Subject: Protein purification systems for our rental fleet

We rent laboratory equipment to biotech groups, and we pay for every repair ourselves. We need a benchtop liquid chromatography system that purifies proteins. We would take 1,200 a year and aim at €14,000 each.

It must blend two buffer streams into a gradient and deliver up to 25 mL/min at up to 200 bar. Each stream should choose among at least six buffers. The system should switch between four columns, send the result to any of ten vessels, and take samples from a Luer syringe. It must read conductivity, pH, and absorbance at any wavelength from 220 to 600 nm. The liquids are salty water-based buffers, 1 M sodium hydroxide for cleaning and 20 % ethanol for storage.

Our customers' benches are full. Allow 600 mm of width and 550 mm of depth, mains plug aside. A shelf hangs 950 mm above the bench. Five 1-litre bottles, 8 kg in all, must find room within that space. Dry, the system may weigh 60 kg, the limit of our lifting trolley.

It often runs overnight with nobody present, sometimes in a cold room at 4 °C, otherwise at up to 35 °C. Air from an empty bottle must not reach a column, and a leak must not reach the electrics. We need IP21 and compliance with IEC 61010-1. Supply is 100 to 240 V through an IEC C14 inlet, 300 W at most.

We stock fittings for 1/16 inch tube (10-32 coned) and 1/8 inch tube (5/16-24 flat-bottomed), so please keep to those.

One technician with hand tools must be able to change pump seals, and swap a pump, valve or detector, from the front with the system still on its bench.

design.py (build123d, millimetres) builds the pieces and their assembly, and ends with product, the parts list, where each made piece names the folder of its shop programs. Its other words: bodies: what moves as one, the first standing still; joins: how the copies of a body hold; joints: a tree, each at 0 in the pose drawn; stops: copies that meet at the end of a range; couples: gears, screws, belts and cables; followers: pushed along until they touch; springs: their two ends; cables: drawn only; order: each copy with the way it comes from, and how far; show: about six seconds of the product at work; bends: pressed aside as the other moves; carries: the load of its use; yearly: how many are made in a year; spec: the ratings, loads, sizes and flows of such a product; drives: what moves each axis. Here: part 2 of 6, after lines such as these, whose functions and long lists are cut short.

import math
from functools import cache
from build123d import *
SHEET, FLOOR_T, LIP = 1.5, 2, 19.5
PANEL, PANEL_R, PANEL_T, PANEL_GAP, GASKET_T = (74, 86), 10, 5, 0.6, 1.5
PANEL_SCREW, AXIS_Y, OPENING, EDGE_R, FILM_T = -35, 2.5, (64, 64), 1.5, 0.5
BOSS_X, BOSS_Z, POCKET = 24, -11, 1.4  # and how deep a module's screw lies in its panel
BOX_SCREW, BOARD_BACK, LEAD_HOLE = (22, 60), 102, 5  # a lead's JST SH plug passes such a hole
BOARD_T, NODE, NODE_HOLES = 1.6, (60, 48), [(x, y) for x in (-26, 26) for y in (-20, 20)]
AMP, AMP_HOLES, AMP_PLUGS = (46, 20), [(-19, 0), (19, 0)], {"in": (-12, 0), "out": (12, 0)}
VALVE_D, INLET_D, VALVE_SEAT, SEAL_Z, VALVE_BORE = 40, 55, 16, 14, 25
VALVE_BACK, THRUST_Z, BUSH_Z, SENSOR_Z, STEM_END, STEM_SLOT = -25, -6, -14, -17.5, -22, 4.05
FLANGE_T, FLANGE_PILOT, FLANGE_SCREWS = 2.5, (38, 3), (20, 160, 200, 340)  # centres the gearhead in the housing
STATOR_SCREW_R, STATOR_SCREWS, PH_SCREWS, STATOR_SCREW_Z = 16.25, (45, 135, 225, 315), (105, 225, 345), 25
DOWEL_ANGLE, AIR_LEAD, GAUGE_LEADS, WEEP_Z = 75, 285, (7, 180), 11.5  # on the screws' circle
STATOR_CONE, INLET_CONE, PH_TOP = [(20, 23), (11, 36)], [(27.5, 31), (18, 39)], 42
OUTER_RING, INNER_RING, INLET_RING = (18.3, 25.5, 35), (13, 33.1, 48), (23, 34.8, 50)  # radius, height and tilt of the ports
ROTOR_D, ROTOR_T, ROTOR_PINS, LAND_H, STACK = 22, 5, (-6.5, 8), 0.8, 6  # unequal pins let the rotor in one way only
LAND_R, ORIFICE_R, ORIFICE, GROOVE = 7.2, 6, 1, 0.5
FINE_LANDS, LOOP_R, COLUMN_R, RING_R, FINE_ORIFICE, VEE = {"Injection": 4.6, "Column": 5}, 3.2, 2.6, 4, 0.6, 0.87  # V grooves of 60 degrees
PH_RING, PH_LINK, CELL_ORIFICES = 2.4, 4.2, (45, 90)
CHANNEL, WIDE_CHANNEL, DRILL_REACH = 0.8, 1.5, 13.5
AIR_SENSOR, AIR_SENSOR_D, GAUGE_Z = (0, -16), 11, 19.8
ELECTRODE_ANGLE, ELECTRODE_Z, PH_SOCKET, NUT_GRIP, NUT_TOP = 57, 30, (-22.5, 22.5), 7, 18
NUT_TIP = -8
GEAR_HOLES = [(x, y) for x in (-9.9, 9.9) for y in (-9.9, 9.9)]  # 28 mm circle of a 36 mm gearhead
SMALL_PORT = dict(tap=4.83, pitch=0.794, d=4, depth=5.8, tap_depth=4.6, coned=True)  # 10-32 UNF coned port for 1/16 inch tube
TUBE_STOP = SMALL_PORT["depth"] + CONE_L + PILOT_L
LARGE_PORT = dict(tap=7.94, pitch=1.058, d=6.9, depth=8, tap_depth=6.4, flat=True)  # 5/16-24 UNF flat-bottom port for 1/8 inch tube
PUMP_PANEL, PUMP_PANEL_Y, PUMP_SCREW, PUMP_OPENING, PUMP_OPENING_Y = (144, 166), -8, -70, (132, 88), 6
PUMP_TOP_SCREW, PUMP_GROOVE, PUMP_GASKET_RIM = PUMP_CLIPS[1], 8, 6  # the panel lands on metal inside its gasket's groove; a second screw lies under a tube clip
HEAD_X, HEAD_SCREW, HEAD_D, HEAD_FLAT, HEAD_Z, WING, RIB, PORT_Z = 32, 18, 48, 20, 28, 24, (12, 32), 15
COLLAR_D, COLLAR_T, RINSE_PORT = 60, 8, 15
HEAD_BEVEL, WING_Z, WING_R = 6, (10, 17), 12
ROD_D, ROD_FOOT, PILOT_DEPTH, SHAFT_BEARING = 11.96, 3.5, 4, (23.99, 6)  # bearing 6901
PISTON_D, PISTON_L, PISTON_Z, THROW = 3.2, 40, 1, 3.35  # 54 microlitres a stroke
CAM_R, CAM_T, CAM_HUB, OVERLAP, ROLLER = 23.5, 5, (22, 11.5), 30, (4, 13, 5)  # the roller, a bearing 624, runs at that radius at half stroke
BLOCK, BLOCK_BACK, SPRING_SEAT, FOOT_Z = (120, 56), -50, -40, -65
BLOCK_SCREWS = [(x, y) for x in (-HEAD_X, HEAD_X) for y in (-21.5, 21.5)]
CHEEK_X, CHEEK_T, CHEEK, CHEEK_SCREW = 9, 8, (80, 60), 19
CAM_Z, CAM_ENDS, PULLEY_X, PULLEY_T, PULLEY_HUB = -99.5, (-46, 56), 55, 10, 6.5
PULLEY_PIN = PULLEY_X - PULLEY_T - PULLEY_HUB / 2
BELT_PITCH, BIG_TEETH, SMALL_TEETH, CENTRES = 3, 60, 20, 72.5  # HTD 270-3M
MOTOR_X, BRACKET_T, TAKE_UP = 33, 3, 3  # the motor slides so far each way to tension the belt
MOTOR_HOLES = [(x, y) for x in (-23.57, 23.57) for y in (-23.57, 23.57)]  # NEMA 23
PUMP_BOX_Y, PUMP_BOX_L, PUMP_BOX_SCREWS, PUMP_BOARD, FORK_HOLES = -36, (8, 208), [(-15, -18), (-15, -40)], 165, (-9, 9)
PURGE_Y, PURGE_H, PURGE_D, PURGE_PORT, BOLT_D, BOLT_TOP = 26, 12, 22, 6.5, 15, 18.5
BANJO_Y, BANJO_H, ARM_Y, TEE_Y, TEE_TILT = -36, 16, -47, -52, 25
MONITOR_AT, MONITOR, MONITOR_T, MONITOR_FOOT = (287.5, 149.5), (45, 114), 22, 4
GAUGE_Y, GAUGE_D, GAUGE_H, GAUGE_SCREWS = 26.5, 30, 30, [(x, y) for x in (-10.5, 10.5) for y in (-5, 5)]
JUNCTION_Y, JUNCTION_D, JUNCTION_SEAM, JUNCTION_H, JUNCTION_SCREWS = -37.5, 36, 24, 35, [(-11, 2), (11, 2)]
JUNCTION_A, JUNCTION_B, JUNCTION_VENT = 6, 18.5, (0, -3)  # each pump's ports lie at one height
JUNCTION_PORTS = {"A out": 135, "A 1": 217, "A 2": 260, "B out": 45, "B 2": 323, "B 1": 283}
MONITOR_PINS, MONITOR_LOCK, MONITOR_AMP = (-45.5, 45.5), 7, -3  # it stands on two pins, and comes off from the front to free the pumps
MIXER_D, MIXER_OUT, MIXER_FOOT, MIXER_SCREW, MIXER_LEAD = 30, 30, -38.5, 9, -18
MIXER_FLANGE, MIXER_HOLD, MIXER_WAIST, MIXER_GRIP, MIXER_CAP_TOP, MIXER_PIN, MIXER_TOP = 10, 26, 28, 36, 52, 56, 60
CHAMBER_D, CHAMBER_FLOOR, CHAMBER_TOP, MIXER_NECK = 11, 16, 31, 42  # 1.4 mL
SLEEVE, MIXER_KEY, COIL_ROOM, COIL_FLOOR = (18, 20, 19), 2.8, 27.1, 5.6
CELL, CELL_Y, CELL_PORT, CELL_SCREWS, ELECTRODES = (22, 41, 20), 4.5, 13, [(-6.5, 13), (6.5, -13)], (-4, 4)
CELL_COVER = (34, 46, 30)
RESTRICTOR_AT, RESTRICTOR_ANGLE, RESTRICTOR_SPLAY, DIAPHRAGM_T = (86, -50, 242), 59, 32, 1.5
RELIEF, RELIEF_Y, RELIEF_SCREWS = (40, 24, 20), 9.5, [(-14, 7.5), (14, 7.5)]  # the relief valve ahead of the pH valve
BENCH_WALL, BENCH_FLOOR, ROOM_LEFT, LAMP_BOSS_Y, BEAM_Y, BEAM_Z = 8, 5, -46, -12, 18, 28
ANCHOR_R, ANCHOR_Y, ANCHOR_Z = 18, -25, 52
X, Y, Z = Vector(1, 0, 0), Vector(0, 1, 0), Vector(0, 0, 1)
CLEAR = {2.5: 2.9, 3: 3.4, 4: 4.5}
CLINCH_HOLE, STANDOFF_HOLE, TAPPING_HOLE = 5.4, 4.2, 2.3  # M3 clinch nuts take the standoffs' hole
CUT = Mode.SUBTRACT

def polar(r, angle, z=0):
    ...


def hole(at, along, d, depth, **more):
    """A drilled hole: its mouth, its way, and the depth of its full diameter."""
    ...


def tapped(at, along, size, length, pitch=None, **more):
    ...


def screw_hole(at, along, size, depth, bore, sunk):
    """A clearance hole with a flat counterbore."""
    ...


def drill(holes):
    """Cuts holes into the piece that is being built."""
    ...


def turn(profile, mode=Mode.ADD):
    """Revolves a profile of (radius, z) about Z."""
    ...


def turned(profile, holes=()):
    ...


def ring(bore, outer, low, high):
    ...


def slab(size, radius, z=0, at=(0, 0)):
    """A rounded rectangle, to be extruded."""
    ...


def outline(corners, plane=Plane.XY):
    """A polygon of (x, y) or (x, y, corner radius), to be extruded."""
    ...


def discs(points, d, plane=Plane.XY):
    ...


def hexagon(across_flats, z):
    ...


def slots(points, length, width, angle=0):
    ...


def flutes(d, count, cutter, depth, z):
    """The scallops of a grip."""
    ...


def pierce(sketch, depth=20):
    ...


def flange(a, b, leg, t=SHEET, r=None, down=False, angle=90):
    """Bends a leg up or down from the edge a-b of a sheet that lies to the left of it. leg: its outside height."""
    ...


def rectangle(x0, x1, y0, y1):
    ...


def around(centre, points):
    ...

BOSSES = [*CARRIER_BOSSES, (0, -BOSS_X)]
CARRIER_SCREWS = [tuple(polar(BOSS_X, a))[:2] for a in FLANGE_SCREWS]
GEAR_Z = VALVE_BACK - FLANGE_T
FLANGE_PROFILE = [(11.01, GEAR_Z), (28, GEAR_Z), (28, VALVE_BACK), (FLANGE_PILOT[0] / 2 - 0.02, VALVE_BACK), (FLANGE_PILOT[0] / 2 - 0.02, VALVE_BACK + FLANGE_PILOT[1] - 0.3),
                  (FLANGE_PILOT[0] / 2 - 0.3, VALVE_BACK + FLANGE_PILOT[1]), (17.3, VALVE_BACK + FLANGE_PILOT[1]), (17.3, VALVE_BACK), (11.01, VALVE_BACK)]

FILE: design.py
FLANGE_HOLES = [hole((x, y, GEAR_Z), Z, d, FLANGE_T + 0.2) for points, d in ((BOSSES, 6), (CARRIER_SCREWS, CLEAR[3]), (GEAR_HOLES, 3.2)) for x, y in points]


def make_gear_flange():
    return turned(FLANGE_PROFILE, FLANGE_HOLES)


ROTOR_Z, SPRINGS_Z, SLOT_Z = SEAL_Z - ROTOR_T, THRUST_Z + 4, -15
SHAFT_HEAD_Z = SPRINGS_Z + STACK
SHAFT_SEAL_Z, ROTOR_PIN_IN = (SHAFT_HEAD_Z + ROTOR_Z) / 2, 3.4
SHAFT_PROFILE = [(0, STEM_END), (4.6, STEM_END), (4.98, STEM_END + 0.4), (4.98, SHAFT_HEAD_Z), (12.1, SHAFT_HEAD_Z), (12.4, SHAFT_HEAD_Z + 0.3),
                 (12.4, SHAFT_SEAL_Z - 1), (11.3, SHAFT_SEAL_Z - 1), (11.3, SHAFT_SEAL_Z + 1), (12.4, SHAFT_SEAL_Z + 1), (12.4, ROTOR_Z - 0.3), (12.1, ROTOR_Z), (0, ROTOR_Z)]
SHAFT_HOLES = [hole((x, 0, ROTOR_Z), -Z, 2.48, ROTOR_PIN_IN + 0.4, ream=True) for x in ROTOR_PINS]


def make_valve_shaft():
    with BuildPart() as part:
        turn(SHAFT_PROFILE)
        extrude(slab((STEM_SLOT, 12), 0, STEM_END), SLOT_Z - STEM_END, mode=CUT)  # takes the gearhead's tang, and lets the shaft float on its springs
        drill(SHAFT_HOLES)
    return part.part


ROTOR_HOLES = [hole((x, 0, 0), Z, 2.55, 2.7) for x in ROTOR_PINS]
VEE_DEPTH = VEE / 2 / math.tan(math.radians(30))
# Grooves: spokes (angle, from radius, to radius) and arcs (radius, from angle, to angle)
ROTOR_GROOVES = {
    "Selector": ([(0, 0, ORIFICE_R)], []),
    "Injection": ([(0, 0, LOOP_R)], [(LOOP_R, 75, 150), (LOOP_R, 240, 285)]),  # 315 inject, 30 load, 80 wash with column and loop shut
    "Column": ([(0, 0, COLUMN_R), (180, COLUMN_R, RING_R)], [(RING_R, 22, 338)]),  # 0 bypasses; half a turn reverses a column's flow
    "pH": (  # 90 pH, 157.5 calibrate, 180 bypass, 270 restrictor, 292.5 restrictor and then pH
        [(0, 0, ORIFICE_R), (112.5, PH_RING, ORIFICE_R), (315, PH_RING, ORIFICE_R), (157.5, PH_LINK, ORIFICE_R), (292.5, PH_LINK, ORIFICE_R)],
        [(ORIFICE_R, 337.5, 360), (PH_RING, 67.5, 315), (PH_LINK, 157.5, 292.5), (ORIFICE_R, 202.5, 247.5)]),
}


def rotor_profile(kind):
    land = FINE_LANDS.get(kind, LAND_R)
    return [(0, 0), (ROTOR_D / 2 - 0.3, 0), (ROTOR_D / 2, 0.3), (ROTOR_D / 2, ROTOR_T - LAND_H), (land, ROTOR_T - LAND_H), (land, ROTOR_T), (0, ROTOR_T)]


def rotor(kind):
    (spokes, arcs), fine = ROTOR_GROOVES[kind], kind in FINE_LANDS
    width, cut = (VEE, dict(amount=0.05 - VEE_DEPTH, taper=30)) if fine else (ORIFICE, dict(amount=-GROOVE))
    with BuildPart() as part:
        turn(rotor_profile(kind))
        for r, a0, a1 in arcs:
            with BuildSketch(Plane.XY.offset(ROTOR_T)):
                SlotArc(Edge.make_circle(r, start_angle=a0, end_angle=a1), width)
            extrude(**cut, mode=CUT)
        for angle, r0, r1 in spokes:
            with BuildSketch(Plane.XY.offset(ROTOR_T)), Locations(polar((r0 + r1) / 2, angle)):
                SlotCenterToCenter(r1 - r0 - 0.02, width - 0.01, rotation=angle)
            extrude(**cut, mode=CUT)
        drill(ROTOR_HOLES)
    return part.part


def make_selector_rotor():
    return rotor("Selector")


def make_injection_rotor():
    return rotor("Injection")


def make_column_rotor():
    return rotor("Column")


def make_ph_rotor():
    return rotor("pH")


def channel(start, end, least=CHANNEL, **more):
    """A fine hole from one point to another, no finer than its length lets a drill be."""
    way = Vector(end) - Vector(start)
    return hole(start, way, max(least, math.ceil(10 * way.length / DRILL_REACH) / 10), round(way.length + 0.05, 1), **more)


def port(at, toward, kind=SMALL_PORT):
    """A tube port and the channel from it to a point inside."""
    way = (Vector(toward) - Vector(at)).normalized()
    stop, least = (TUBE_STOP, CHANNEL) if kind is SMALL_PORT else (kind["depth"], WIDE_CHANNEL)
    return [hole(at, way, **kind), channel(Vector(at) + way * stop, toward, least)]


def valve_port(angle, place, orifice_r=ORIFICE_R, orifice_angle=None, kind=SMALL_PORT, d=ORIFICE, lean=0, lowest=3):
    """A port on the stator's outside, and the orifice in the sealing face that it leads to. lean: how far the orifice leans outward."""
    r, z, tilt = place
    towards = angle if orifice_angle is None else orifice_angle
    rise = z - SEAL_Z - (r - orifice_r - lean) * math.tan(math.radians(tilt)) if tilt < 90 else 6
    meet = polar(orifice_r + lean, towards, SEAL_Z + min(max(rise, lowest), (DRILL_REACH - 0.5) * d))
    return [*port(polar(r, angle, z), meet, kind), channel(polar(orifice_r, towards, SEAL_Z), meet, d)]


def fine_port(angle, place, orifice_r, orifice_angle=None, **more):
    return valve_port(angle, place, orifice_r, orifice_angle, d=FINE_ORIFICE, **more)


STATOR_TOP, INLET_TOP = STATOR_CONE[1][1], INLET_CONE[1][1]
PH_LOW, PH_HIGH = (VALVE_D / 2, 21, 0), (VALVE_D / 2, 27.5, 0)
COLUMN_PORTS = [(22.5, OUTER_RING, 3), (67.5, OUTER_RING, 4.2), (90, INNER_RING, 3), (112.5, OUTER_RING, 4.2), (157.5, OUTER_RING, 3)]
VALVE_PORTS = {
    "Injection": {
        "pump": fine_port(202.5, OUTER_RING, 0), "column": fine_port(22.5, OUTER_RING, LOOP_R, 30), "wash": fine_port(67.5, OUTER_RING, 1.8, 80), "waste": fine_port(247.5, OUTER_RING, LOOP_R, 270),
        "loop empty": fine_port(0, INNER_RING, LOOP_R, 315), "loop fill": fine_port(90, INNER_RING, LOOP_R, 105), "syringe": fine_port(180, (7, STATOR_TOP, 90), LOOP_R, lean=1.2),
    },
    "Outlet": {
        "in": valve_port(90, INNER_RING, 0), "front": valve_port(45, (ORIFICE_R, STATOR_TOP, 90)),
        **{f"out {k + 1}": valve_port(22.5 + 45 * k, OUTER_RING) for k in range(8)},
        **{f"out {k + 9}": valve_port(a, INNER_RING) for k, a in enumerate((180, 270, 0))},
    },
    "Column": {
        "in": fine_port(180, INNER_RING, 0, lowest=7.5), "out": fine_port(0, INNER_RING, RING_R),
        **{f"{k + 1}{end}": fine_port(a + turn_by, place, COLUMN_R, 30 * (k + 1) + turn_by, lean=0.5, lowest=lowest)
           for k, (a, place, lowest) in enumerate(COLUMN_PORTS) for end, turn_by in (("A", 0), ("B", 180))},
    },
    "pH": {
        "in": valve_port(292.5, PH_LOW, 0), "calibrate": valve_port(270, PH_HIGH, ORIFICE_R, 315), "to restrictor": valve_port(247.5, PH_LOW, ORIFICE_R, 270),
        "from restrictor": valve_port(202.5, PH_LOW, ORIFICE_R, 225), "out": valve_port(168.75, PH_HIGH, PH_RING), "waste": valve_port(12, PH_LOW, ORIFICE_R, 0),
    },
    "Inlet": {
        "out": valve_port(270, (INLET_D / 2, 23, 0), 0, kind=LARGE_PORT),
        **{f"in {k + 1}": valve_port(a, INLET_RING, kind=LARGE_PORT) for k, a in enumerate((202.5, 157.5, 112.5, 67.5, 22.5, 337.5))},
        **{f"in {k + 7}": valve_port(a, (9.5, INLET_TOP, 90), kind=LARGE_PORT) for k, a in enumerate((180, 0))},
    },
}
STATOR_RIMS = {"Injection": STATOR_CONE, "Outlet": STATOR_CONE, "Column": STATOR_CONE, "Inlet": INLET_CONE, "pH": [(VALVE_D / 2, PH_TOP - 2), (VALVE_D / 2 - 2, PH_TOP)]}
ELECTRODE_AT = polar(VALVE_D / 2, ELECTRODE_ANGLE, ELECTRODE_Z)
GAUGE_POCKET, GAUGE_SUNK, GAUGE_THREAD = 6, 6.5, 6  # the column valve's sensors before and after the column; a 3.5 mm nut driver reaches their hexagons
GAUGE_SEAT, GAUGE_END = GAUGE_SUNK + GAUGE_THREAD + 1.7, GAUGE_SUNK - 2.8
COLUMN_GAUGES = {"before": (180, 0), "after": (0, COLUMN_R)}  # angle, and the radius that each one's channel reaches


def gauge_seat(angle, orifice_r):
    mouth, way = polar(VALVE_D / 2, angle, GAUGE_Z), -polar(1, angle)
    return [hole(mouth, way, GAUGE_POCKET, GAUGE_SUNK, flat=True), hole(mouth + way * GAUGE_SUNK, way, 2.5, GAUGE_SEAT - GAUGE_SUNK, tap=3, pitch=0.5, tap_depth=GAUGE_THREAD + 0.8, flat=True),
            channel(mouth + way * GAUGE_SEAT, polar(orifice_r, angle, GAUGE_Z))]


STATOR_EXTRAS = {
    "Column": [*[h for seat in COLUMN_GAUGES.values() for h in gauge_seat(*seat)], *[hole(polar(STATOR_SCREW_R, a, VALVE_SEAT), Z, LEAD_HOLE, 3) for a in GAUGE_LEADS],
               channel(polar(COLUMN_R, 0, SEAL_Z), polar(COLUMN_R, 0, GAUGE_Z), FINE_ORIFICE)],  # the bypass, which joins the outlet by the sensor's channel
    "pH": [hole(ELECTRODE_AT, -polar(1, ELECTRODE_ANGLE), 15, 8, tap=16, pitch=1, tap_depth=6.4, lead=2), *[hole(ELECTRODE_AT, -polar(1, ELECTRODE_ANGLE), d, depth) for d, depth in ((14.4, 11), (12.5, 15))],
           *[hole(polar(ORIFICE_R, a, SEAL_Z), Z, ORIFICE, 11.3) for a in CELL_ORIFICES]],
    "Inlet": [hole((*AIR_SENSOR, INLET_TOP), -Z, AIR_SENSOR_D, 9, flat=True), hole(polar(STATOR_SCREW_R, AIR_LEAD, VALVE_SEAT), Z, LEAD_HOLE, 17)],
}


def stator_screws(kind):
    """Where each screw's head, or its washer, bears."""
    seat = {"pH": PH_TOP - 4, "Inlet": INLET_TOP - 3}.get(kind, STATOR_SCREW_Z)
    return [polar(STATOR_SCREW_R, a, seat) for a in (PH_SCREWS if kind == "pH" else STATOR_SCREWS)]


def stator_profile(kind):
    (r0, z0), (r1, z1) = STATOR_RIMS[kind]
    pilot = VALVE_BORE / 2 - 0.03
    return [(0, SEAL_Z), (pilot - 0.4, SEAL_Z), (pilot, SEAL_Z + 0.4), (pilot, VALVE_SEAT), (r0 - 0.4, VALVE_SEAT), (r0, VALVE_SEAT + 0.4), (r0, z0), (r1, z1), (0, z1)]


def stator_holes(kind):
    top, bore = STATOR_RIMS[kind][1][1], 6.2 if kind in FINE_LANDS else 6
    screws = [h for p in stator_screws(kind) for h in screw_hole((p.X, p.Y, top), -Z, 3, top - VALVE_SEAT + 0.2, bore, top - p.Z)]
    dowel_hole = hole(polar(STATOR_SCREW_R, DOWEL_ANGLE, VALVE_SEAT), Z, 2.55, 2.4)
    return [*screws, dowel_hole, *STATOR_EXTRAS.get(kind, []), *[h for holes in VALVE_PORTS[kind].values() for h in holes]]


def stator(kind):
    return turned(stator_profile(kind), stator_holes(kind))


def make_injection_stator():
    return stator("Injection")


def make_outlet_stator():
    return stator("Outlet")


def make_column_stator():
    return stator("Column")


def make_ph_stator():
    return stator("pH")


def make_inlet_stator():
    return stator("Inlet")


def thread(d, pitch, start, end, male=True):
    point = lambda v: list(Vector(0, 0, v) if isinstance(v, (int, float)) else Vector(v))
    return {"male": male, "d": d, "pitch": pitch, "from": point(start), "to": point(end)}


def threads_of(holes):
    return [thread(h["tap"], h["pitch"], h["at"], h["at"] + h["along"] * h["tap_depth"], False) for h in holes if "tap" in h]


NUT_PROFILE = [(6.1, NUT_TIP), (7.1, NUT_TIP), (7.1, -5.8), (8, -4.9), (8, -1), (7.3, -1), (7.3, 1), (12, 1), (12, NUT_TOP - 1), (11, NUT_TOP), (6.1, NUT_TOP)]
NUT_THREAD, NUT_FLUTES = thread(16, 1, -5.8, -1), (24, 8, 6, 1)


def make_electrode_nut():
    with BuildPart() as part:
        turn(NUT_PROFILE)
        extrude(flutes(*NUT_FLUTES, NUT_GRIP), NUT_TOP, mode=CUT)
    return part.part


DIAPHRAGM_D, DIAPHRAGM_FLOOR, DIAPHRAGM_DISH, DIAPHRAGM_LIFT = 12.6, -9, 9, 0.35  # the dish is a drill's point, and backs the lifted membrane
NOSE_Z, NOSE_R, NOSE_INLET, NOSE_GROOVE = DIAPHRAGM_FLOOR + 0.8 * DIAPHRAGM_T, 5.4, 3, (1, 0.5)  # the groove leads the inlet round the outlet's seat
PLUNGER_Z, PLUNGER_BORE, RESTRICTOR_FLOOR = NOSE_Z - DIAPHRAGM_T, 7, -23
RESTRICTOR_PROFILE = [(0, NOSE_Z), (NOSE_R, NOSE_Z), (NOSE_R, -6.4), (6.3, -6.4), (7, -5.7), (7, -2), (6.3, -2), (6.3, 0), (10.5, 0), (10.5, 9.8), (3.8, 14), (0, 14)]
RESTRICTOR_THREAD = thread(14, 1, -6.4, -2)
RESTRICTOR_PORTS = [hole((side * 7.4, 0, 11.8), (-side * math.tan(math.radians(RESTRICTOR_SPLAY)), 0, -1), **SMALL_PORT) for side in (-1, 1)]
RESTRICTOR_HOLES = RESTRICTOR_PORTS + [channel((x, 0, NOSE_Z), h["at"] + h["along"] * (TUBE_STOP + 0.4)) for x, h in zip((0, NOSE_INLET), RESTRICTOR_PORTS)]
RESTRICTOR_CAP_PROFILE = [(0, -26), (8, -26), (9, -25), (9, 0), (0, 0)]
RESTRICTOR_CAP_HOLES = [hole((0, 0, 0), -Z, 13, -DIAPHRAGM_FLOOR, tap=14, pitch=1, tap_depth=7.4, flat=True), hole((0, 0, DIAPHRAGM_FLOOR), -Z, DIAPHRAGM_DISH, 0),
                        hole((0, 0, 0), -Z, PLUNGER_BORE, -RESTRICTOR_FLOOR, flat=True), hole((0, 0, -26), Z, 1.5, 3.5)]
PLUNGER_R, PLUNGER_BACK, PLUNGER_STEM = PLUNGER_BORE / 2 - 0.05, -12, RESTRICTOR_FLOOR + DIAPHRAGM_LIFT  # the stem lands on the cap's floor and carries what a shut outlet valve dams up
PLUNGER_PROFILE = [(0, PLUNGER_STEM), (2.1, PLUNGER_STEM), (2.3, PLUNGER_STEM + 0.2), (2.3, PLUNGER_BACK), (PLUNGER_R, PLUNGER_BACK), (PLUNGER_R, PLUNGER_Z - 0.2), (PLUNGER_R - 0.2, PLUNGER_Z), (0, PLUNGER_Z)]


def make_restrictor_head():
    width, depth = NOSE_GROOVE
    with BuildPart() as part:
        turn(RESTRICTOR_PROFILE)
        turn(ring(2 * NOSE_INLET - width, 2 * NOSE_INLET + width, NOSE_Z, NOSE_Z + depth), CUT)
        drill(RESTRICTOR_HOLES)
    return part.part


def make_restrictor_cap():
    return turned(RESTRICTOR_CAP_PROFILE, RESTRICTOR_CAP_HOLES)


def make_restrictor_plunger():
    return turned(PLUNGER_PROFILE)


def make_restrictor_membrane():
    return turned(ring(0, DIAPHRAGM_D, 0, DIAPHRAGM_T))


# Springs: wire, outside, active coils, free length, fitted length
RETURN_SPRING, LEVER_SPRING = (1.8, 20, 5, 38, SPRING_SEAT - FOOT_Z), (1.4, 14, 12, 64, 43)
RESTRICTOR_SPRING = (0.7, 6.5, 6, 16, PLUNGER_BACK - RESTRICTOR_FLOOR)  # 9 N on the 44 mm2 round the outlet's seat are 2 bar
JUNCTION_SPRING = (0.5, 4.5, 5, 8.8, 6)  # 4.8 N on the 24 mm2 round the outlet's seat are 2 bar, far more than the bottles' head
GRATING_SPRING = (0.8, 7, 20, 28, BEAM_Y - ANCHOR_Y - 3)  # it pulls with 0.1 to 0.25 N m, and keeps the gearhead's play on one side


def coil(wire, outer, turns, free, fitted):
    return turned(ring(outer - 2 * wire, outer, 0, fitted))


def make_restrictor_spring():
    return coil(*RESTRICTOR_SPRING)


def make_return_spring():
    return coil(*RETURN_SPRING)


def make_lever_spring():
    return coil(*LEVER_SPRING)


def make_junction_spring():
    return coil(*JUNCTION_SPRING)


def make_grating_spring():
    return coil(*GRATING_SPRING)


# ======================================================================== Mixer and conductivity cell
NECK_R, SLEEVE_TOP, MIXER_SEAL_Z = SLEEVE[0] / 2, MIXER_FLANGE + SLEEVE[2], CHAMBER_TOP + 3
MIXER_BODY_PROFILE = [(0, 0), (MIXER_D / 2 - 1, 0), (MIXER_D / 2, 1), (MIXER_D / 2, MIXER_FLANGE), (NECK_R, MIXER_FLANGE), (NECK_R, MIXER_NECK - 0.6), (NECK_R - 0.6, MIXER_NECK),
                      (CHAMBER_D / 2 + 0.6, MIXER_NECK), (CHAMBER_D / 2, MIXER_NECK - 1.2), (CHAMBER_D / 2, CHAMBER_FLOOR), (0, CHAMBER_FLOOR)]
MIXER_THREAD = thread(2 * NECK_R, 1, MIXER_NECK, SLEEVE_TOP - 1)
MIXER_BODY_HOLES = [*port((0, 0, 0), (0, 0, CHAMBER_FLOOR + 0.3)), hole((NECK_R, 0, MIXER_FLANGE + MIXER_KEY), -X, 3.2, 1.2)]
SLEEVE_HOLES = [hole((SLEEVE[1] / 2, 0, MIXER_KEY), -X, 3.2, 1.5)]
PLUG_R = CHAMBER_D / 2 - 0.02  # too close for a hard O-ring to be pressed out
MIXER_PLUG_PROFILE = [(4, CHAMBER_TOP), (5.1, CHAMBER_TOP), (PLUG_R, CHAMBER_TOP + 0.4), (PLUG_R, MIXER_SEAL_Z - 1), (4.3, MIXER_SEAL_Z - 1), (4.3, MIXER_SEAL_Z + 1), (PLUG_R, MIXER_SEAL_Z + 1),
                      (PLUG_R, MIXER_NECK), (8, MIXER_NECK), (8, MIXER_NECK + 4), (6, MIXER_NECK + 4), (6, MIXER_TOP - 0.5), (5.5, MIXER_TOP), (0, MIXER_TOP), (0, CHAMBER_TOP + 1.5), (4, CHAMBER_TOP + 1.5)]
MIXER_PLUG_HOLES = [*port((0, 0, MIXER_TOP), (0, 0, MIXER_NECK)), hole((0, 0, CHAMBER_TOP + 1.5), Z, 1.5, MIXER_NECK - CHAMBER_TOP - 1),
                    hole((-6, 0, MIXER_PIN), X, 2.05, 2.2)]
CAP_FOOT = MIXER_HOLD + 0.2

MIXER_CAP_PROFILE = [(0, CAP_FOOT), (MIXER_WAIST / 2 - 0.5, CAP_FOOT), (MIXER_WAIST / 2, CAP_FOOT + 0.5), (MIXER_WAIST / 2, MIXER_GRIP), (MIXER_D / 2 - 0.4, MIXER_GRIP), (MIXER_D / 2, MIXER_GRIP + 0.4),
                     (MIXER_D / 2, MIXER_CAP_TOP - 1), (MIXER_D / 2 - 1, MIXER_CAP_TOP), (0, MIXER_CAP_TOP)]
MIXER_CAP_HOLES = [hole((0, 0, CAP_FOOT), Z, SLEEVE[1] + 0.2, SLEEVE_TOP + 0.2 - CAP_FOOT, flat=True),
                   hole((0, 0, SLEEVE_TOP + 0.2), Z, 17, MIXER_NECK + 3.8 - SLEEVE_TOP, tap=18, pitch=1, tap_depth=14.5, flat=True), hole((0, 0, MIXER_NECK + 4), Z, 12.2, 6.4)]
MIXER_FLUTES = (MIXER_D, 16, 4, 0.8)
MIXER_HOLDER_H = MIXER_HOLD - MIXER_FLANGE
MIXER_HOLDER_HOLES = [*[tapped((x, MIXER_OUT, MIXER_HOLDER_H / 2), -Y, 3, 9) for x in (-MIXER_SCREW, MIXER_SCREW)], tapped((MIXER_D / 2, 0, MIXER_KEY), -X, 3, 6),
                      hole((0, MIXER_OUT, MIXER_LEAD - MIXER_FOOT - MIXER_FLANGE), -Y, LEAD_HOLE + 1.5, 17.5)]


def make_mixer_sleeve():  # takes the chamber's hoop load at 200 bar
    return turned(ring(*SLEEVE[:2], 0, SLEEVE[2]), SLEEVE_HOLES)


def make_mixer_body():
    return turned(MIXER_BODY_PROFILE, MIXER_BODY_HOLES)


def make_mixer_plug():
    return turned(MIXER_PLUG_PROFILE, MIXER_PLUG_HOLES)


def make_mixer_cap():
    with BuildPart() as part:
        turn(MIXER_CAP_PROFILE)
        drill(MIXER_CAP_HOLES)
        extrude(flutes(*MIXER_FLUTES, MIXER_GRIP), MIXER_CAP_TOP, mode=CUT)
    return part.part


def make_mixer_holder():
    with BuildPart() as part:
        with BuildSketch():
            Circle(MIXER_D / 2)
            Rectangle(MIXER_D, MIXER_OUT, align=(Align.CENTER, Align.MIN))
            Circle(SLEEVE[1] / 2 + 0.1, mode=CUT)
        extrude(amount=MIXER_HOLDER_H)
        extrude(discs([(0, 0)], COIL_ROOM, Plane.XY.offset(COIL_FLOOR)), MIXER_HOLDER_H, mode=CUT)  # the coils' room
        drill(MIXER_HOLDER_HOLES)
    return part.part


CELL_PORTS = [port((0, side * CELL[1] / 2, CELL_PORT), (0, ELECTRODES[0], CELL_PORT)) for side in (1, -1)]
CELL_HOLES = [*CELL_PORTS[0], *CELL_PORTS[1], *[tapped((x, y, 0), Z, 3, 9) for x, y in CELL_SCREWS],
              *[hole((0, y, 0), Z, 3, CELL_PORT + 1, flat=True) for y in ELECTRODES], hole((4, 0, 0), Z, 2.5, CELL_PORT)]
ELECTRODE_PIN = [(0, -5), (1.2, -5), (1.48, -4.7), (1.48, CELL_PORT - 0.6), (1.2, CELL_PORT - 0.3), (0, CELL_PORT - 0.3)]
CELL_COVER_HOLES = [hole((0, side * CELL_COVER[1] / 2, CELL_PORT), (0, -side, 0), 5.2, 3) for side in (-1, 1)]
RELIEF_PORTS = {"in": port((-20, 0, 10), (-6, 0, 10)), "out": [hole((-6, -12, 10), Y, **SMALL_PORT), channel((-6, TUBE_STOP - 12, 10), (-6, 1, 10), ORIFICE)], "waste": port((12, -12, 10), (12, 0, 10))}  # buffer runs from in to out
RELIEF_HOLES = [*[h for p in RELIEF_PORTS.values() for h in p], *[tapped((x, y, 0), Z, 3, 6) for x, y in RELIEF_SCREWS]]


def make_conductivity_cell():
    with BuildPart() as part:
        extrude(slab(CELL[:2], 2), CELL[2])
        drill(CELL_HOLES)
    return part.part


def make_cell_electrode():
    return turned(ELECTRODE_PIN)


@cache
def cup(size, inset, radius=3):
    with BuildPart() as part:
        extrude(slab((size[0] - 2 * inset, size[1] - 2 * inset), radius + 1 - inset), size[2] - inset, taper=0.6)
        fillet(part.faces().sort_by(Axis.Z)[-1].edges(), radius - inset)
    return part.part


def make_cell_cover(drilled=True):
    with BuildPart() as part:
        add(cup(CELL_COVER, 0))
        add(cup(CELL_COVER, 2), mode=CUT)
        drill(CELL_COVER_HOLES if drilled else [])
    return part.part


# ======================================================================== Pumps
HEAD_SCREWS = [(side * HEAD_X + x, 0) for side in (-1, 1) for x in (-HEAD_SCREW, HEAD_SCREW)]
PUMP_PANEL_HOLES = [
    *screw_hole((0, PUMP_SCREW, 0), -Z, 4, PANEL_T + 0.2, 8.6, POCKET), *[hole((x, y, 0), -Z, CLEAR[4], PANEL_T + 0.2) for x, y in HEAD_SCREWS],
    *[hole((x, y, 0), -Z, CLEAR[4], PANEL_T + 0.2, countersink=9.2) for x, y in [*BLOCK_SCREWS, PUMP_TOP_SCREW]],
]


def make_pump_panel():
    with BuildPart() as part:
        extrude(slab(PUMP_PANEL, PANEL_R, at=(0, PUMP_PANEL_Y)), -PANEL_T)
        fillet(part.faces().sort_by(Axis.Z)[-1].edges(), EDGE_R)
        pierce(discs([(-HEAD_X, 0), (HEAD_X, 0)], 24.4))
        drill(PUMP_PANEL_HOLES)
    return part.part


CHEEK_SCREWS = [(side * (CHEEK_X + CHEEK_T / 2), y) for side in (-1, 1) for y in (-CHEEK_SCREW, CHEEK_SCREW)]
BLOCK_T = -PANEL_T - BLOCK_BACK
BLOCK_HOLES = [
    *[hole((x, 0, -PANEL_T), -Z, 16, BLOCK_T - 9, ream=True) for x in (-HEAD_X, HEAD_X)],
    *[tapped((x, y, -PANEL_T), -Z, 4, 9) for x, y in HEAD_SCREWS + BLOCK_SCREWS],
    *[h for x, y in CHEEK_SCREWS for h in screw_hole((x, y, -PANEL_T), -Z, 4, BLOCK_T + 0.2, 8, 5)],
    *[tapped((side * BLOCK[0] / 2, y, z), (-side, 0, 0), 3, 8) for side in (-1, 1) for y, z in PUMP_BOX_SCREWS],
]


def make_pump_block():
    with BuildPart() as part:
        extrude(slab(BLOCK, 0, BLOCK_BACK), BLOCK_T)
        extrude(discs([(-HEAD_X, 0), (HEAD_X, 0)], 24, Plane.XY.offset(-PANEL_T)), -PILOT_DEPTH, mode=CUT)  # the collars' pilots
        extrude(discs([(-HEAD_X, 0), (HEAD_X, 0)], 22, Plane.XY.offset(BLOCK_BACK)), SPRING_SEAT - BLOCK_BACK, mode=CUT)
        drill(BLOCK_HOLES)
    return part.part


CAM_BACK = BLOCK_BACK - CAM_Z
CHEEK_HOLES = [tapped((x, y, CHEEK_T / 2), way, 4, 11.5) for x, way in ((0, X), (CHEEK[0], -X)) for y in (-CHEEK_SCREW, CHEEK_SCREW)]


def make_pump_cheek():  # x runs back from the block, z outward
    with BuildPart() as part:
        extrude(rectangle(0, CHEEK[0], -CHEEK[1] / 2, CHEEK[1] / 2), CHEEK_T)
        pierce(discs([(CAM_BACK, 0)], 20))
        extrude(discs([(CAM_BACK, 0)], SHAFT_BEARING[0], Plane.XY.offset(CHEEK_T)), -SHAFT_BEARING[1], mode=CUT)
        drill(CHEEK_HOLES)
    return part.part


def make_motor_bracket():  # x runs back from the cheeks, z outward
    half, bend, axis = CHEEK[1] / 2 + 2, 2 * BRACKET_T, CAM_BACK + CENTRES - CHEEK[0]
    with BuildPart() as part:
        extrude(outline([(bend, -half), (axis + 35, -half, 4), (axis + 35, half, 4), (bend, half)]), BRACKET_T)
        flange((bend, half), (bend, -half), MOTOR_X + BRACKET_T + CHEEK_X + CHEEK_T + 2, BRACKET_T, down=True)
        pierce(slots([(axis, 0)], 38.4 + 2 * TAKE_UP, 38.4), 4)  # NEMA 23 pilot
        pierce(slots(around((axis, 0), MOTOR_HOLES), CLEAR[4] + 2 * TAKE_UP, CLEAR[4]), 4)
        pierce(discs([(y, x - MOTOR_X) for x, y in CHEEK_SCREWS], CLEAR[4], Plane.YZ), 4)
    return part.part


JOURNAL_R, CAM_BORE, CAM_PIN_HOLE, PIN_OFFSET = 12.01 / 2, 12.03, 2.98, 1.5  # k5 bearing seats; pins off the axis let each cam on one way only
CAM_PINS = [(side * HEAD_X - (CAM_T + CAM_HUB[1]) / 2, side * PIN_OFFSET) for side in (-1, 1)]
FLAG_SCREWS = (-8.5, 8.5)
CAMSHAFT_PROFILE = [(0, CAM_ENDS[0]), (5.5, CAM_ENDS[0]), (JOURNAL_R, CAM_ENDS[0] + 0.5), (JOURNAL_R, CAM_ENDS[1] - 0.5), (5.5, CAM_ENDS[1]), (0, CAM_ENDS[1])]
CAMSHAFT_HOLES = [hole((x, 6.3, z), -Y, CAM_PIN_HOLE, 13.2, ream=True) for z, x in [*CAM_PINS, (PULLEY_PIN, 0)]]
CAM_HOLES = [hole((-PIN_OFFSET, CAM_HUB[0] / 2, -CAM_HUB[1] / 2), -Y, 3, CAM_HUB[0] + 1, ream=True), *[tapped((x, 0, -CAM_HUB[1]), Z, 3, 5.5) for x in FLAG_SCREWS]]
PUSH_ROD_L, ROLLER_Z = 63, CAM_Z + CAM_R - FOOT_Z
FORK_END, FORK_SLOT, FORK_ROOT = ROLLER_Z - 8.5, CAM_T + 0.4, ROLLER_Z + ROLLER[1] / 2 + 0.5
TEE_NECK, TEE_WIDTH, TEE_HEIGHT, TEE_FLOOR = 4, 6.2, 2.1, PUSH_ROD_L - 4.5  # the piston floats in this T-slot, and comes out from the front
PUSH_ROD_PROFILE = [(0, FORK_END), (5.5, FORK_END), (6, FORK_END + 0.5), (6, -ROD_FOOT), (10.5, -ROD_FOOT), (11, 0.5 - ROD_FOOT), (11, 0), (ROD_D / 2, 0), (ROD_D / 2, PUSH_ROD_L - 0.5), (5.5, PUSH_ROD_L), (0, PUSH_ROD_L)]
PUSH_ROD_HOLES = [hole((6, 0, ROLLER_Z), -X, ROLLER[0] - 0.02, 13, ream=True)]


def make_camshaft():
    return turned(CAMSHAFT_PROFILE, CAMSHAFT_HOLES)


def stroke(angle):
    """A piston's way: it delivers at a steady speed, gains and loses it while the other takes over, and returns in what is left of the turn."""
    angle, speed = angle % 360, 2 * THROW / 180
    if angle > 180 + OVERLAP:
        return THROW * math.cos(math.pi * (angle - 180 - OVERLAP) / (180 - OVERLAP))
    gained, lost = min(angle, OVERLAP), max(angle - 180, 0)
    return speed * (angle - gained + (gained**2 - lost**2) / (2 * OVERLAP)) - THROW


def cam_point(angle):
    """Where the roller touches. The cam's -x side stands at half of the delivery."""
    before, centre, after = (polar(CAM_R + stroke(a), 270 + OVERLAP / 2 - a) for a in (angle - 0.01, angle, angle + 0.01))
    return centre - Z.cross(after - before).normalized() * ROLLER[1] / 2


def make_pump_cam():
    with BuildPart() as part:
        with BuildSketch():
            with BuildLine():
                for angle in range(360, 0, -15):
                    ThreePointArc(*[cam_point(angle - step) for step in (0, 7.5, 15)])
            make_face()
        extrude(amount=CAM_T, dir=Z)
        turn(ring(0, CAM_HUB[0], -CAM_HUB[1], 0))
        pierce(discs([(0, 0)], CAM_BORE))
        drill(CAM_HOLES)
    return part.part


def make_push_rod():  # its fork straddles the cam, which keeps it from turning
    with BuildPart() as part:
        turn(PUSH_ROD_PROFILE)
        extrude(slab((FORK_SLOT, 14), 0, FORK_END), FORK_ROOT - FORK_END, mode=CUT)
        extrude(slab((TEE_NECK, 14), 0, TEE_FLOOR), 5, mode=CUT)
        extrude(slab((TEE_WIDTH, 14), 0, TEE_FLOOR), TEE_HEIGHT, mode=CUT)
        drill(PUSH_ROD_HOLES)
    return part.part


def make_flag():  # its notch passes the light fork once a turn
    with BuildPart() as part:
        extrude(discs([(0, 0)], 50), SHEET)
        pierce(discs([(x, 0) for x in FLAG_SCREWS], 3.2))
        pierce(slots([(25, 0)], 14, 4))
    return part.part


FORK_X = CAM_ENDS[0] - SHEET / 2
FORK_SCREWS = [(FORK_X, y - CAM_Z) for y in FORK_HOLES]


def make_pump_box():  # y runs back from the face
    half, (y0, y1) = BLOCK[0] / 2 - SHEET, PUMP_BOX_L
    with BuildPart() as part:
        extrude(rectangle(-half, half, y0, y1), SHEET)
        flange((half, y0), (half, y1), 68)
        flange((-half, y1), (-half, y0), 68)
        pierce(discs([(-z, y - PUMP_BOX_Y) for y, z in PUMP_BOX_SCREWS], CLEAR[3], Plane.YZ), 70)
        for d, way in ((STANDOFF_HOLE, -70), (8, 70)):  # the board's standoffs, and the driver's way to them
            extrude(discs(around((PUMP_BOARD, -PUMP_BOX_Y), NODE_HOLES), d, Plane.YZ), way, mode=CUT)
        pierce(discs(FORK_SCREWS, STANDOFF_HOLE), 2)
    return part.part


def bolt_holes(top, depth):
    return [hole((x, 0, top), -Z, CLEAR[4], depth) for x in (-HEAD_SCREW, HEAD_SCREW)]


MEMBRANE_Z, MEMBRANE_R, RINSE_R = COLLAR_T - 3, 10, 23  # the piston works the membrane, which pumps 1.3 mL of rinse a stroke
COLLAR_PROFILE = [(7, -8.5), (11.6, -8.5), (11.98, -8.1), (11.98, 0), (COLLAR_D / 2, 0), (COLLAR_D / 2, 3), (24.5, COLLAR_T), (13.3, COLLAR_T), (13, COLLAR_T - 0.3), (13, MEMBRANE_Z),
                  (MEMBRANE_R + 0.5, MEMBRANE_Z), (MEMBRANE_R, MEMBRANE_Z - 0.5), (MEMBRANE_R, 0.5), (7, 0.5)]
COLLAR_HOLES = [*bolt_holes(COLLAR_T, COLLAR_T + 0.3), hole((0, -COLLAR_D / 2, 1.7), Y, 2, COLLAR_D / 2 - MEMBRANE_R + 0.3)]  # it breathes and drains there
MEMBRANE_RIM, MEMBRANE_WEB, MEMBRANE_WALL, MEMBRANE_ROLL, MEMBRANE_BEAD = 1.5, 1, 0.8, 2.5, (6.6, 9.4, 2)  # rim and web are squeezed by a fifth; the bead can't follow the web out
MEMBRANE_TOP, BUTTON_Z, HOLDER_TOP = MEMBRANE_Z + 0.8 * MEMBRANE_RIM, FOOT_Z + TEE_FLOOR, PISTON_Z + 14
HOLDER_R, BUTTON_R, HUB_R, HUB_SHOULDER, BEAD_ROOM = 3.1, 2.8, 6, 3.4, (10, 2.4)
NECK_FLATS, NECK_Z, NECK_L = 3.5, BUTTON_Z + 2, 3  # the flats lie in the push rod's slot, and hold the holder while its nut is tightened
NUT_SEAT, NUT_LIP, NUT_H, NUT_FLATS = MEMBRANE_Z + BEAD_ROOM[1], MEMBRANE_Z + 0.8 * MEMBRANE_WEB, 5, (10, 3)
PISTON_HOLDER_PROFILE = [(0, BUTTON_Z), (1, BUTTON_Z), (BUTTON_R, BUTTON_Z + 0.2), (BUTTON_R, NECK_Z + NECK_L), (HOLDER_R, NECK_Z + NECK_L), (HOLDER_R, MEMBRANE_Z - 1.5),
                         (HUB_R, MEMBRANE_Z - 1.5), (HUB_R, MEMBRANE_Z - 0.3), (HUB_R - 0.3, MEMBRANE_Z), (HUB_SHOULDER, MEMBRANE_Z), (HUB_SHOULDER, NUT_SEAT),
                         (2.6, NUT_SEAT), (2.6, NUT_SEAT + 1.5), (3, NUT_SEAT + 1.5), (3, HOLDER_TOP - 2), (2.3, HOLDER_TOP), (0, HOLDER_TOP)]
PISTON_HOLDER_THREAD = thread(6, 0.5, HOLDER_TOP - 2, NUT_SEAT + 1.5)
MEMBRANE_NUT_TOP = NUT_SEAT + NUT_H
MEMBRANE_NUT_PROFILE = [(0, NUT_LIP), (HUB_R - 0.3, NUT_LIP), (HUB_R, NUT_LIP + 0.3), (HUB_R, MEMBRANE_NUT_TOP - 0.5), (HUB_R - 0.5, MEMBRANE_NUT_TOP), (0, MEMBRANE_NUT_TOP)]
MEMBRANE_NUT_HOLES = [hole((0, 0, NUT_LIP), Z, BEAD_ROOM[0], NUT_SEAT - NUT_LIP, flat=True), tapped((0, 0, NUT_SEAT), Z, 6, NUT_H + 1, 0.5)]
PISTON_HOLDER_HOLES = [hole((0, 0, HOLDER_TOP), -Z, PISTON_D + 0.03, HOLDER_TOP - PISTON_Z, ream=True)]
RINSE_PROFILE = [(MEMBRANE_R + 0.5, MEMBRANE_TOP), (12.7, MEMBRANE_TOP), (12.97, MEMBRANE_TOP + 0.3), (12.97, COLLAR_T), (RINSE_R, COLLAR_T), (RINSE_R, HEAD_Z), (5.97, HEAD_Z), (5.97, HEAD_Z + 1.7), (5.7, HEAD_Z + 2),
                 (1.8, HEAD_Z + 2), (1.8, 20), (8, 20), (8, 10.5), (MEMBRANE_R, 8.5), (MEMBRANE_R, MEMBRANE_TOP + 0.5)]
RINSE_PORTS = {side: hole((0, side * RINSE_R, RINSE_PORT), Y * -side, **LARGE_PORT) for side in (1, -1)}
RINSE_VALVE, RINSE_VALVE_IN = (4, 5), LARGE_PORT["depth"] + 0.2  # the check valve's diameter and length, and how deep it lies under the lower port's mouth
RINSE_HOLES = [*bolt_holes(HEAD_Z, HEAD_Z - COLLAR_T + 0.3), *RINSE_PORTS.values(), *[hole(h["at"], h["along"], 2, 15.5) for h in RINSE_PORTS.values()],
               hole((0, -RINSE_R, RINSE_PORT), Y, RINSE_VALVE[0], RINSE_VALVE_IN + RINSE_VALVE[1], flat=True)]
BACKING_PROFILE = ring(PISTON_D + 0.1, 11.9, 0, 2)
HEAD_PROFILE = [(6.3, 0), (HEAD_D / 2 - 0.5, 0), (HEAD_D / 2, 0.5), (HEAD_D / 2, RIB[1]), (0, RIB[1]), (0, 7), (3.5, 7), (3.5, 4), (6, 4), (6, 0.3)]
HEAD_HOLES = [
    hole((0, 0, 7), Z, 3.5, 11, lead=0.1), *[h for x in (-HEAD_SCREW, HEAD_SCREW) for h in screw_hole((x, 0, WING), -Z, 4, WING + 0.3, 8, 4)],
    *[h for side in (-1, 1) for h in (hole((0, side * HEAD_FLAT, PORT_Z), (0, -side, 0), 9, 10, tap=10, pitch=1, tap_depth=8.4, flat=True), hole((0, side * HEAD_FLAT, PORT_Z), (0, -side, 0), 1.8, 19))],
]


def make_collar():
    return turned(COLLAR_PROFILE, COLLAR_HOLES)


def make_rinse_housing():
    return turned(RINSE_PROFILE, RINSE_HOLES)


def make_rinse_membrane():  # its fold rolls between the hub and the collar, so the stroke doesn't stretch it
    (bore, bead), tall, wall = (d / 2 for d in MEMBRANE_BEAD[:2]), MEMBRANE_BEAD[2], MEMBRANE_WALL
    inner, outer = HUB_R + 0.1, MEMBRANE_R - 0.1
    roll = (outer - inner) / 2 - 0.05
    with BuildPart() as part:
        revolve(outline([(bore, 0), (inner, 0), (inner, -MEMBRANE_ROLL, roll), (outer, -MEMBRANE_ROLL, roll), (outer, 0), (12.8, 0), (12.8, MEMBRANE_RIM), (MEMBRANE_R + 0.5, MEMBRANE_RIM),
                         (MEMBRANE_R, MEMBRANE_WEB), (outer - wall, MEMBRANE_WEB, wall), (outer - wall, wall - MEMBRANE_ROLL, roll - wall), (inner + wall, wall - MEMBRANE_ROLL, roll - wall),
                         (inner + wall, MEMBRANE_WEB, wall), (bead, MEMBRANE_WEB), (bead, tall, 0.5), (bore, tall, 0.5)], Plane.XZ), Axis.Z)
    return part.part


def make_piston_holder():
    with BuildPart() as part:
        turn(PISTON_HOLDER_PROFILE)
        for side in (-1, 1):
            extrude(slab((2, 2 * HOLDER_R), 0, NECK_Z, (side * (NECK_FLATS / 2 + 1), 0)), NECK_L, mode=CUT)
        drill(PISTON_HOLDER_HOLES)
    return part.part


def make_membrane_nut():  # it lands on the holder's shoulder, which sets the squeeze
    across, tall = NUT_FLATS
    with BuildPart() as part:
        turn(MEMBRANE_NUT_PROFILE)
        for side in (-1, 1):
            extrude(slab((2, 2 * HUB_R), 0, MEMBRANE_NUT_TOP, (side * (across / 2 + 1), 0)), -tall, mode=CUT)
        drill(MEMBRANE_NUT_HOLES)
    return part.part


def make_backing_ring():
    return turned(BACKING_PROFILE)


def make_pump_head():
    half, top = RIB
    with BuildPart() as part:
        turn(HEAD_PROFILE)
        extrude(outline([(-25, -1), (25, -1), (25, WING), (half, WING), (half, top - HEAD_BEVEL), (half - HEAD_BEVEL, top), (HEAD_BEVEL - half, top), (-half, top - HEAD_BEVEL), (-half, WING), (-25, WING)], Plane.XZ),
                HEAD_FLAT, both=True, mode=Mode.INTERSECT)
        drill(HEAD_HOLES)
    return part.part


PURGE_PROFILE = [(0, 0), (PURGE_D / 2 - 0.5, 0), (PURGE_D / 2, 0.5), (PURGE_D / 2, PURGE_H - 1.5), (PURGE_D / 2 - 1.5, PURGE_H), (0, PURGE_H)]
PURGE_SEAT, FACE_SEAL = 6.14, (8.5, 0.8)
PURGE_HOLES = [*[hole((0, 0, z), way, *FACE_SEAL, flat=True) for z, way in ((0, Z), (PURGE_H, -Z))], hole((0, 0, PURGE_H), -Z, 6.1, PURGE_H + 0.3),
               hole((0, -PURGE_D / 2, PURGE_PORT), Y, 5.25, 5.4, tap=6, pitch=0.75, tap_depth=4.25), hole((0, -PURGE_D / 2, PURGE_PORT), Y, ORIFICE, 8.2)]
BOLT_TIP, BOLT_FLATS, BOLT_FLATS_Z = -6.3, 13, PURGE_H + 1.5
BOLT_PROFILE = [(0, BOLT_TIP), (2.5, BOLT_TIP), (3, BOLT_TIP + 0.5), (3, 2.5), (2.45, 2.5), (2.45, 7.5), (3, 7.5), (3, PURGE_H), (BOLT_D / 2, PURGE_H), (BOLT_D / 2, BOLT_TOP - 1), (BOLT_D / 2 - 1, BOLT_TOP), (0, BOLT_TOP)]
BOLT_THREAD = thread(6, 0.75, BOLT_TIP, 2.5)
BOLT_HOLES = [*port((0, 0, BOLT_TOP), (0, 0, 4.5)), channel((0, 0, BOLT_TIP), (0, 0, 5.5), ORIFICE), hole((0, -2.45, 5), Y, CHANNEL, 2.4)]
PURGE_SCREW_PROFILE = [(0, 0), (1.4, 0), (2, 0.36), (2, 2.2), (2.5, 2.2), (3, 2.7), (3, WING_Z[0]), (WING_R, WING_Z[0]), (WING_R, WING_Z[1]), (4, WING_Z[1]), (4, 25.5), (3.5, 26), (0, 26)]
PURGE_SCREW_THREAD, PURGE_WING = thread(6, 0.75, 2.2, 8), 10
LUER = dict(taper=4.3, d=3.8, depth=8.3)  # ISO 80369-7 female cone of 6 %
PURGE_SCREW_HOLES = [hole((0, 0, 26), -Z, **LUER), hole((0, 0, 26), -Z, 2, 24.6), hole((2, 0, 1.5), -X, ORIFICE, 1.6)]


def make_purge_body():  # a banjo ring: it is turned to the front, and then clamped by its bolt between two O-rings
    return turned(PURGE_PROFILE, PURGE_HOLES)


def make_purge_bolt():
    with BuildPart() as part:
        turn(BOLT_PROFILE)
        for side in (-1, 1):
            extrude(slab((4, BOLT_D), 0, BOLT_FLATS_Z, (side * (BOLT_FLATS / 2 + 2), 0)), 10, mode=CUT)
        drill(BOLT_HOLES)
    return part.part


def make_purge_screw():
    with BuildPart() as part:
        turn(PURGE_SCREW_PROFILE)
        extrude(slab((30, PURGE_WING), 0, -1), 30, mode=Mode.INTERSECT)
        drill(PURGE_SCREW_HOLES)
    return part.part


ARM_WAY = Vector(HEAD_X, TEE_Y - ARM_Y, 0).normalized()  # from the left banjo to the tee
ARM_D, ARM_BORE, ARM_L, BANJO_D, BANJO_TIP, TEE_D, TEE_MOUTH = 4, 2, 24, 15, 22, 13, 13
BANJO_PROFILE = [(0, -BANJO_H), (BANJO_D / 2 - 1, -BANJO_H), (BANJO_D / 2, 1 - BANJO_H), (BANJO_D / 2, -0.5), (BANJO_D / 2 - 0.5, 0), (0, 0)]
BANJO_WAY = Vector(ARM_WAY.X, 0, ARM_WAY.Y)
BANJO_HOLES = [*[hole((0, 0, z), way, *FACE_SEAL, flat=True) for z, way in ((-BANJO_H, Z), (0, -Z))], hole((0, 0, 0), -Z, 6.1, BANJO_H + 0.3),
               hole(Z * (ARM_Y - BANJO_Y) + BANJO_WAY * BANJO_D / 2, -BANJO_WAY, ARM_D, 5)]
BANJO_FLANGE, BANJO_STOCK = (12, 2), 0.2  # the flange's sealing face is turned, which takes the mould's seam off it
BANJO_SCREW_PROFILE = [(0, -20), (5, -20), (5.5, -19.5), (5.5, -11), (4, -11), (4, -BANJO_FLANGE[1]), (BANJO_FLANGE[0] / 2, -BANJO_FLANGE[1]), (BANJO_FLANGE[0] / 2, 0),
                       (3, 0), (3, 3), (2.4, 3), (2.4, 7), (3, 7), (3, BANJO_TIP - 0.6), (2.4, BANJO_TIP), (0, BANJO_TIP)]
BANJO_SCREW_THREAD, BANJO_SCREW_HOLES = thread(6, 1, BANJO_TIP, 14), [hole((2.4, 0, 5), -X, 1.6, 5)]
TEE_PROFILE = [(0, -5), (TEE_D / 2 - 1, -5), (TEE_D / 2, -4), (TEE_D / 2, TEE_MOUTH), (0, TEE_MOUTH)]
TEE_WAYS = [Vector(side * ARM_WAY.X, -ARM_WAY.Y, 0).rotate(Axis.X, TEE_TILT) for side in (-1, 1)]
TEE_HOLES = [hole((0, 0, TEE_MOUTH), -Z, **LARGE_PORT), hole((0, 0, TEE_MOUTH), -Z, 2.5, TEE_MOUTH + 0.6),
             *[h for way in TEE_WAYS for h in (hole(way * TEE_D / 2, -way, ARM_D, 3.5), hole(way * TEE_D / 2, -way, ARM_BORE, 6))]]


def make_banjo():  # clamped by its screw between two O-rings
    return turned(BANJO_PROFILE, BANJO_HOLES)


def banjo_cores():
    """The screw's bore, and the socket in its head."""
    with BuildPart() as socket_core:
        turn([(0, -20), (2.3, -20), (1.9, -1), (0, -1)])
        extrude(hexagon(6, -20), 7, taper=1)
    return turned([(0, 3.5), (1.2, 3.5), (1.6, BANJO_TIP), (0, BANJO_TIP)]), socket_core.part


def make_banjo_screw():
    with BuildPart() as part:
        turn(BANJO_SCREW_PROFILE)
        add(banjo_cores(), mode=CUT)
        drill(BANJO_SCREW_HOLES)
    return part.part


def make_inlet_tee():
    return turned(TEE_PROFILE, TEE_HOLES)


def make_inlet_arm():
    return turned(ring(ARM_BORE, ARM_D, 0, ARM_L))


# ======================================================================== Pressure monitor
MONITOR_ROOF, MONITOR_POST = 16, 12
DISC, DISC_SEAT, DISC_PLUNGER, DISC_LIFT = (11, 1), 0.8, 2, 0.35  # the membranes of the two pump restrictors; with the grooves and the dish, each fills 77 % of its room
DISC_POCKET, DISC_DISH, DISC_INLET, DISC_GROOVE = DISC[0] + 0.1, 7, 2.3, (1, 0.8)  # the dish is a drill's point, and backs the lifted membrane
DISC_RINGS = (DISC_INLET, (DISC_POCKET - DISC_GROOVE[0]) / 2)  # one groove leads the inlet round the outlet's seat; the other takes the rubber that the clamped land gives up
SPRING_ROOM = (5.1, DISC[1] - DISC_SEAT + DISC_PLUNGER + JUNCTION_SPRING[4])
MONITOR_HOLES = [
    *[tapped((x, y, MONITOR_T), -Z, 2.5, 7) for x, y in around((0, GAUGE_Y), GAUGE_SCREWS)], hole((0, GAUGE_Y, MONITOR_T), -Z, 11.5, 7),
    *[tapped((x, y, MONITOR_T), -Z, 3, 8) for x, y in around((0, JUNCTION_Y), JUNCTION_SCREWS)],
    hole((0, JUNCTION_Y, MONITOR_T), -Z, DISC_DISH, 0), hole((0, JUNCTION_Y, MONITOR_T), -Z, *SPRING_ROOM, flat=True),
    hole((0, 3 - MONITOR[1] / 2, MONITOR_ROOF), Y, 1.5, 14.3),
    *[hole((0, y, 0), Z, 5.1, 10.5) for y in MONITOR_PINS], *[tapped((0, side * (MONITOR[1] / 2 - 3), MONITOR_LOCK), Y * -side, 3, 7) for side in (-1, 1)],
    *[tapped((0, MONITOR_AMP + x, MONITOR_POST), Z, 3, 5.5) for x, _ in AMP_HOLES],
]
GAUGE_FLOOR = 14
GAUGE_PROFILE = [(0, 0), (GAUGE_D / 2, 0), (GAUGE_D / 2, GAUGE_H - 0.6), (GAUGE_D / 2 - 0.6, GAUGE_H), (0, GAUGE_H)]
GAUGE_PORTS = {name: port(polar(GAUGE_D / 2, angle, 20), polar(0.2, angle, 20)) for name, angle in (("A", 180), ("B", 0), ("out", 90))}
GAUGE_HOLES = [hole((0, 0, 0), Z, 9, GAUGE_FLOOR, tap=10, pitch=1, tap_depth=12.4, flat=True), hole((0, 0, GAUGE_FLOOR), Z, 1.2, 6.5, lead=0.1),
               *[h for x, y in GAUGE_SCREWS for h in screw_hole((x, y, GAUGE_H), -Z, 2.5, GAUGE_H + 0.3, 5, 4)], *[h for p in GAUGE_PORTS.values() for h in p]]


def junction_hub(name):
    """The heads of one pump meet under the inlet groove of its membrane, and its outlet lies under the middle."""
    return Vector(0, 0 if name.endswith("out") else -DISC_INLET, JUNCTION_A if name[0] == "A" else JUNCTION_B)


JUNCTION_PROFILE = [(0, 0), (JUNCTION_D / 2, 0), (JUNCTION_D / 2, JUNCTION_SEAM - 0.4), (JUNCTION_D / 2 - 0.4, JUNCTION_SEAM), (0, JUNCTION_SEAM)]
JUNCTION_MOUTHS = {name: port(polar(JUNCTION_D / 2, angle, junction_hub(name).Z), junction_hub(name)) for name, angle in JUNCTION_PORTS.items()}
JUNCTION_FACES = {"A": (0, Z), "B": (JUNCTION_SEAM, -Z)}
JUNCTION_HOLES = [
    *[hole((0, 0, z), way, DISC_POCKET, DISC_SEAT, flat=True) for z, way in JUNCTION_FACES.values()],
    *[channel((0, hub.Y, z), hub + way * 0.3, ORIFICE) for pump, (z, way) in JUNCTION_FACES.items() for hub in (junction_hub(pump), junction_hub(f"{pump} out"))],
    *[hole((x, y, JUNCTION_SEAM), -Z, CLEAR[3], JUNCTION_SEAM + 0.3) for x, y in JUNCTION_SCREWS], *[h for p in JUNCTION_MOUTHS.values() for h in p],
]
JUNCTION_CAP_PROFILE = [(0, JUNCTION_SEAM), (JUNCTION_D / 2 - 0.4, JUNCTION_SEAM), (JUNCTION_D / 2, JUNCTION_SEAM + 0.4), (JUNCTION_D / 2, JUNCTION_H - 0.6), (JUNCTION_D / 2 - 0.6, JUNCTION_H), (0, JUNCTION_H)]
JUNCTION_CAP_HOLES = [hole((0, 0, JUNCTION_SEAM), Z, DISC_DISH, 0), hole((0, 0, JUNCTION_SEAM), Z, *SPRING_ROOM, flat=True),
                      hole((*JUNCTION_VENT, JUNCTION_H), -Z, 3.5, 1), hole((*JUNCTION_VENT, JUNCTION_H), (0, 0.2, -1), 1.2, 5),
                      *[h for x, y in JUNCTION_SCREWS for h in screw_hole((x, y, JUNCTION_H), -Z, 3, JUNCTION_H - JUNCTION_SEAM + 0.3, 6, 6)]]
JUNCTION_FLATS = (30, 28)  # across them, and where they begin
STEM_TOP = DISC_PLUNGER + JUNCTION_SPRING[4] - DISC_LIFT  # the stem lands on metal and carries the pump's pressure
DISC_PLUNGER_PROFILE = [(0, 0), (2.3, 0), (2.5, 0.2), (2.5, DISC_PLUNGER), (1.6, DISC_PLUNGER), (1.6, STEM_TOP), (0, STEM_TOP)]


def make_monitor_base():
    with BuildPart() as part:
        extrude(slab(MONITOR, 5), MONITOR_FOOT)
        extrude(slab((MONITOR[0] - 6, MONITOR[1] - 6), 4), MONITOR_T)
        fillet(part.faces().sort_by(Axis.Z)[-1].edges(), EDGE_R)
        extrude(slab((31, 72), 4.5, at=(0, 4)), MONITOR_ROOF, mode=CUT)  # the amplifier's room
        extrude(discs([(0, MONITOR_AMP + x) for x, _ in AMP_HOLES], 7, Plane.XY.offset(MONITOR_POST)), MONITOR_ROOF - MONITOR_POST)
        drill(MONITOR_HOLES)
    return part.part
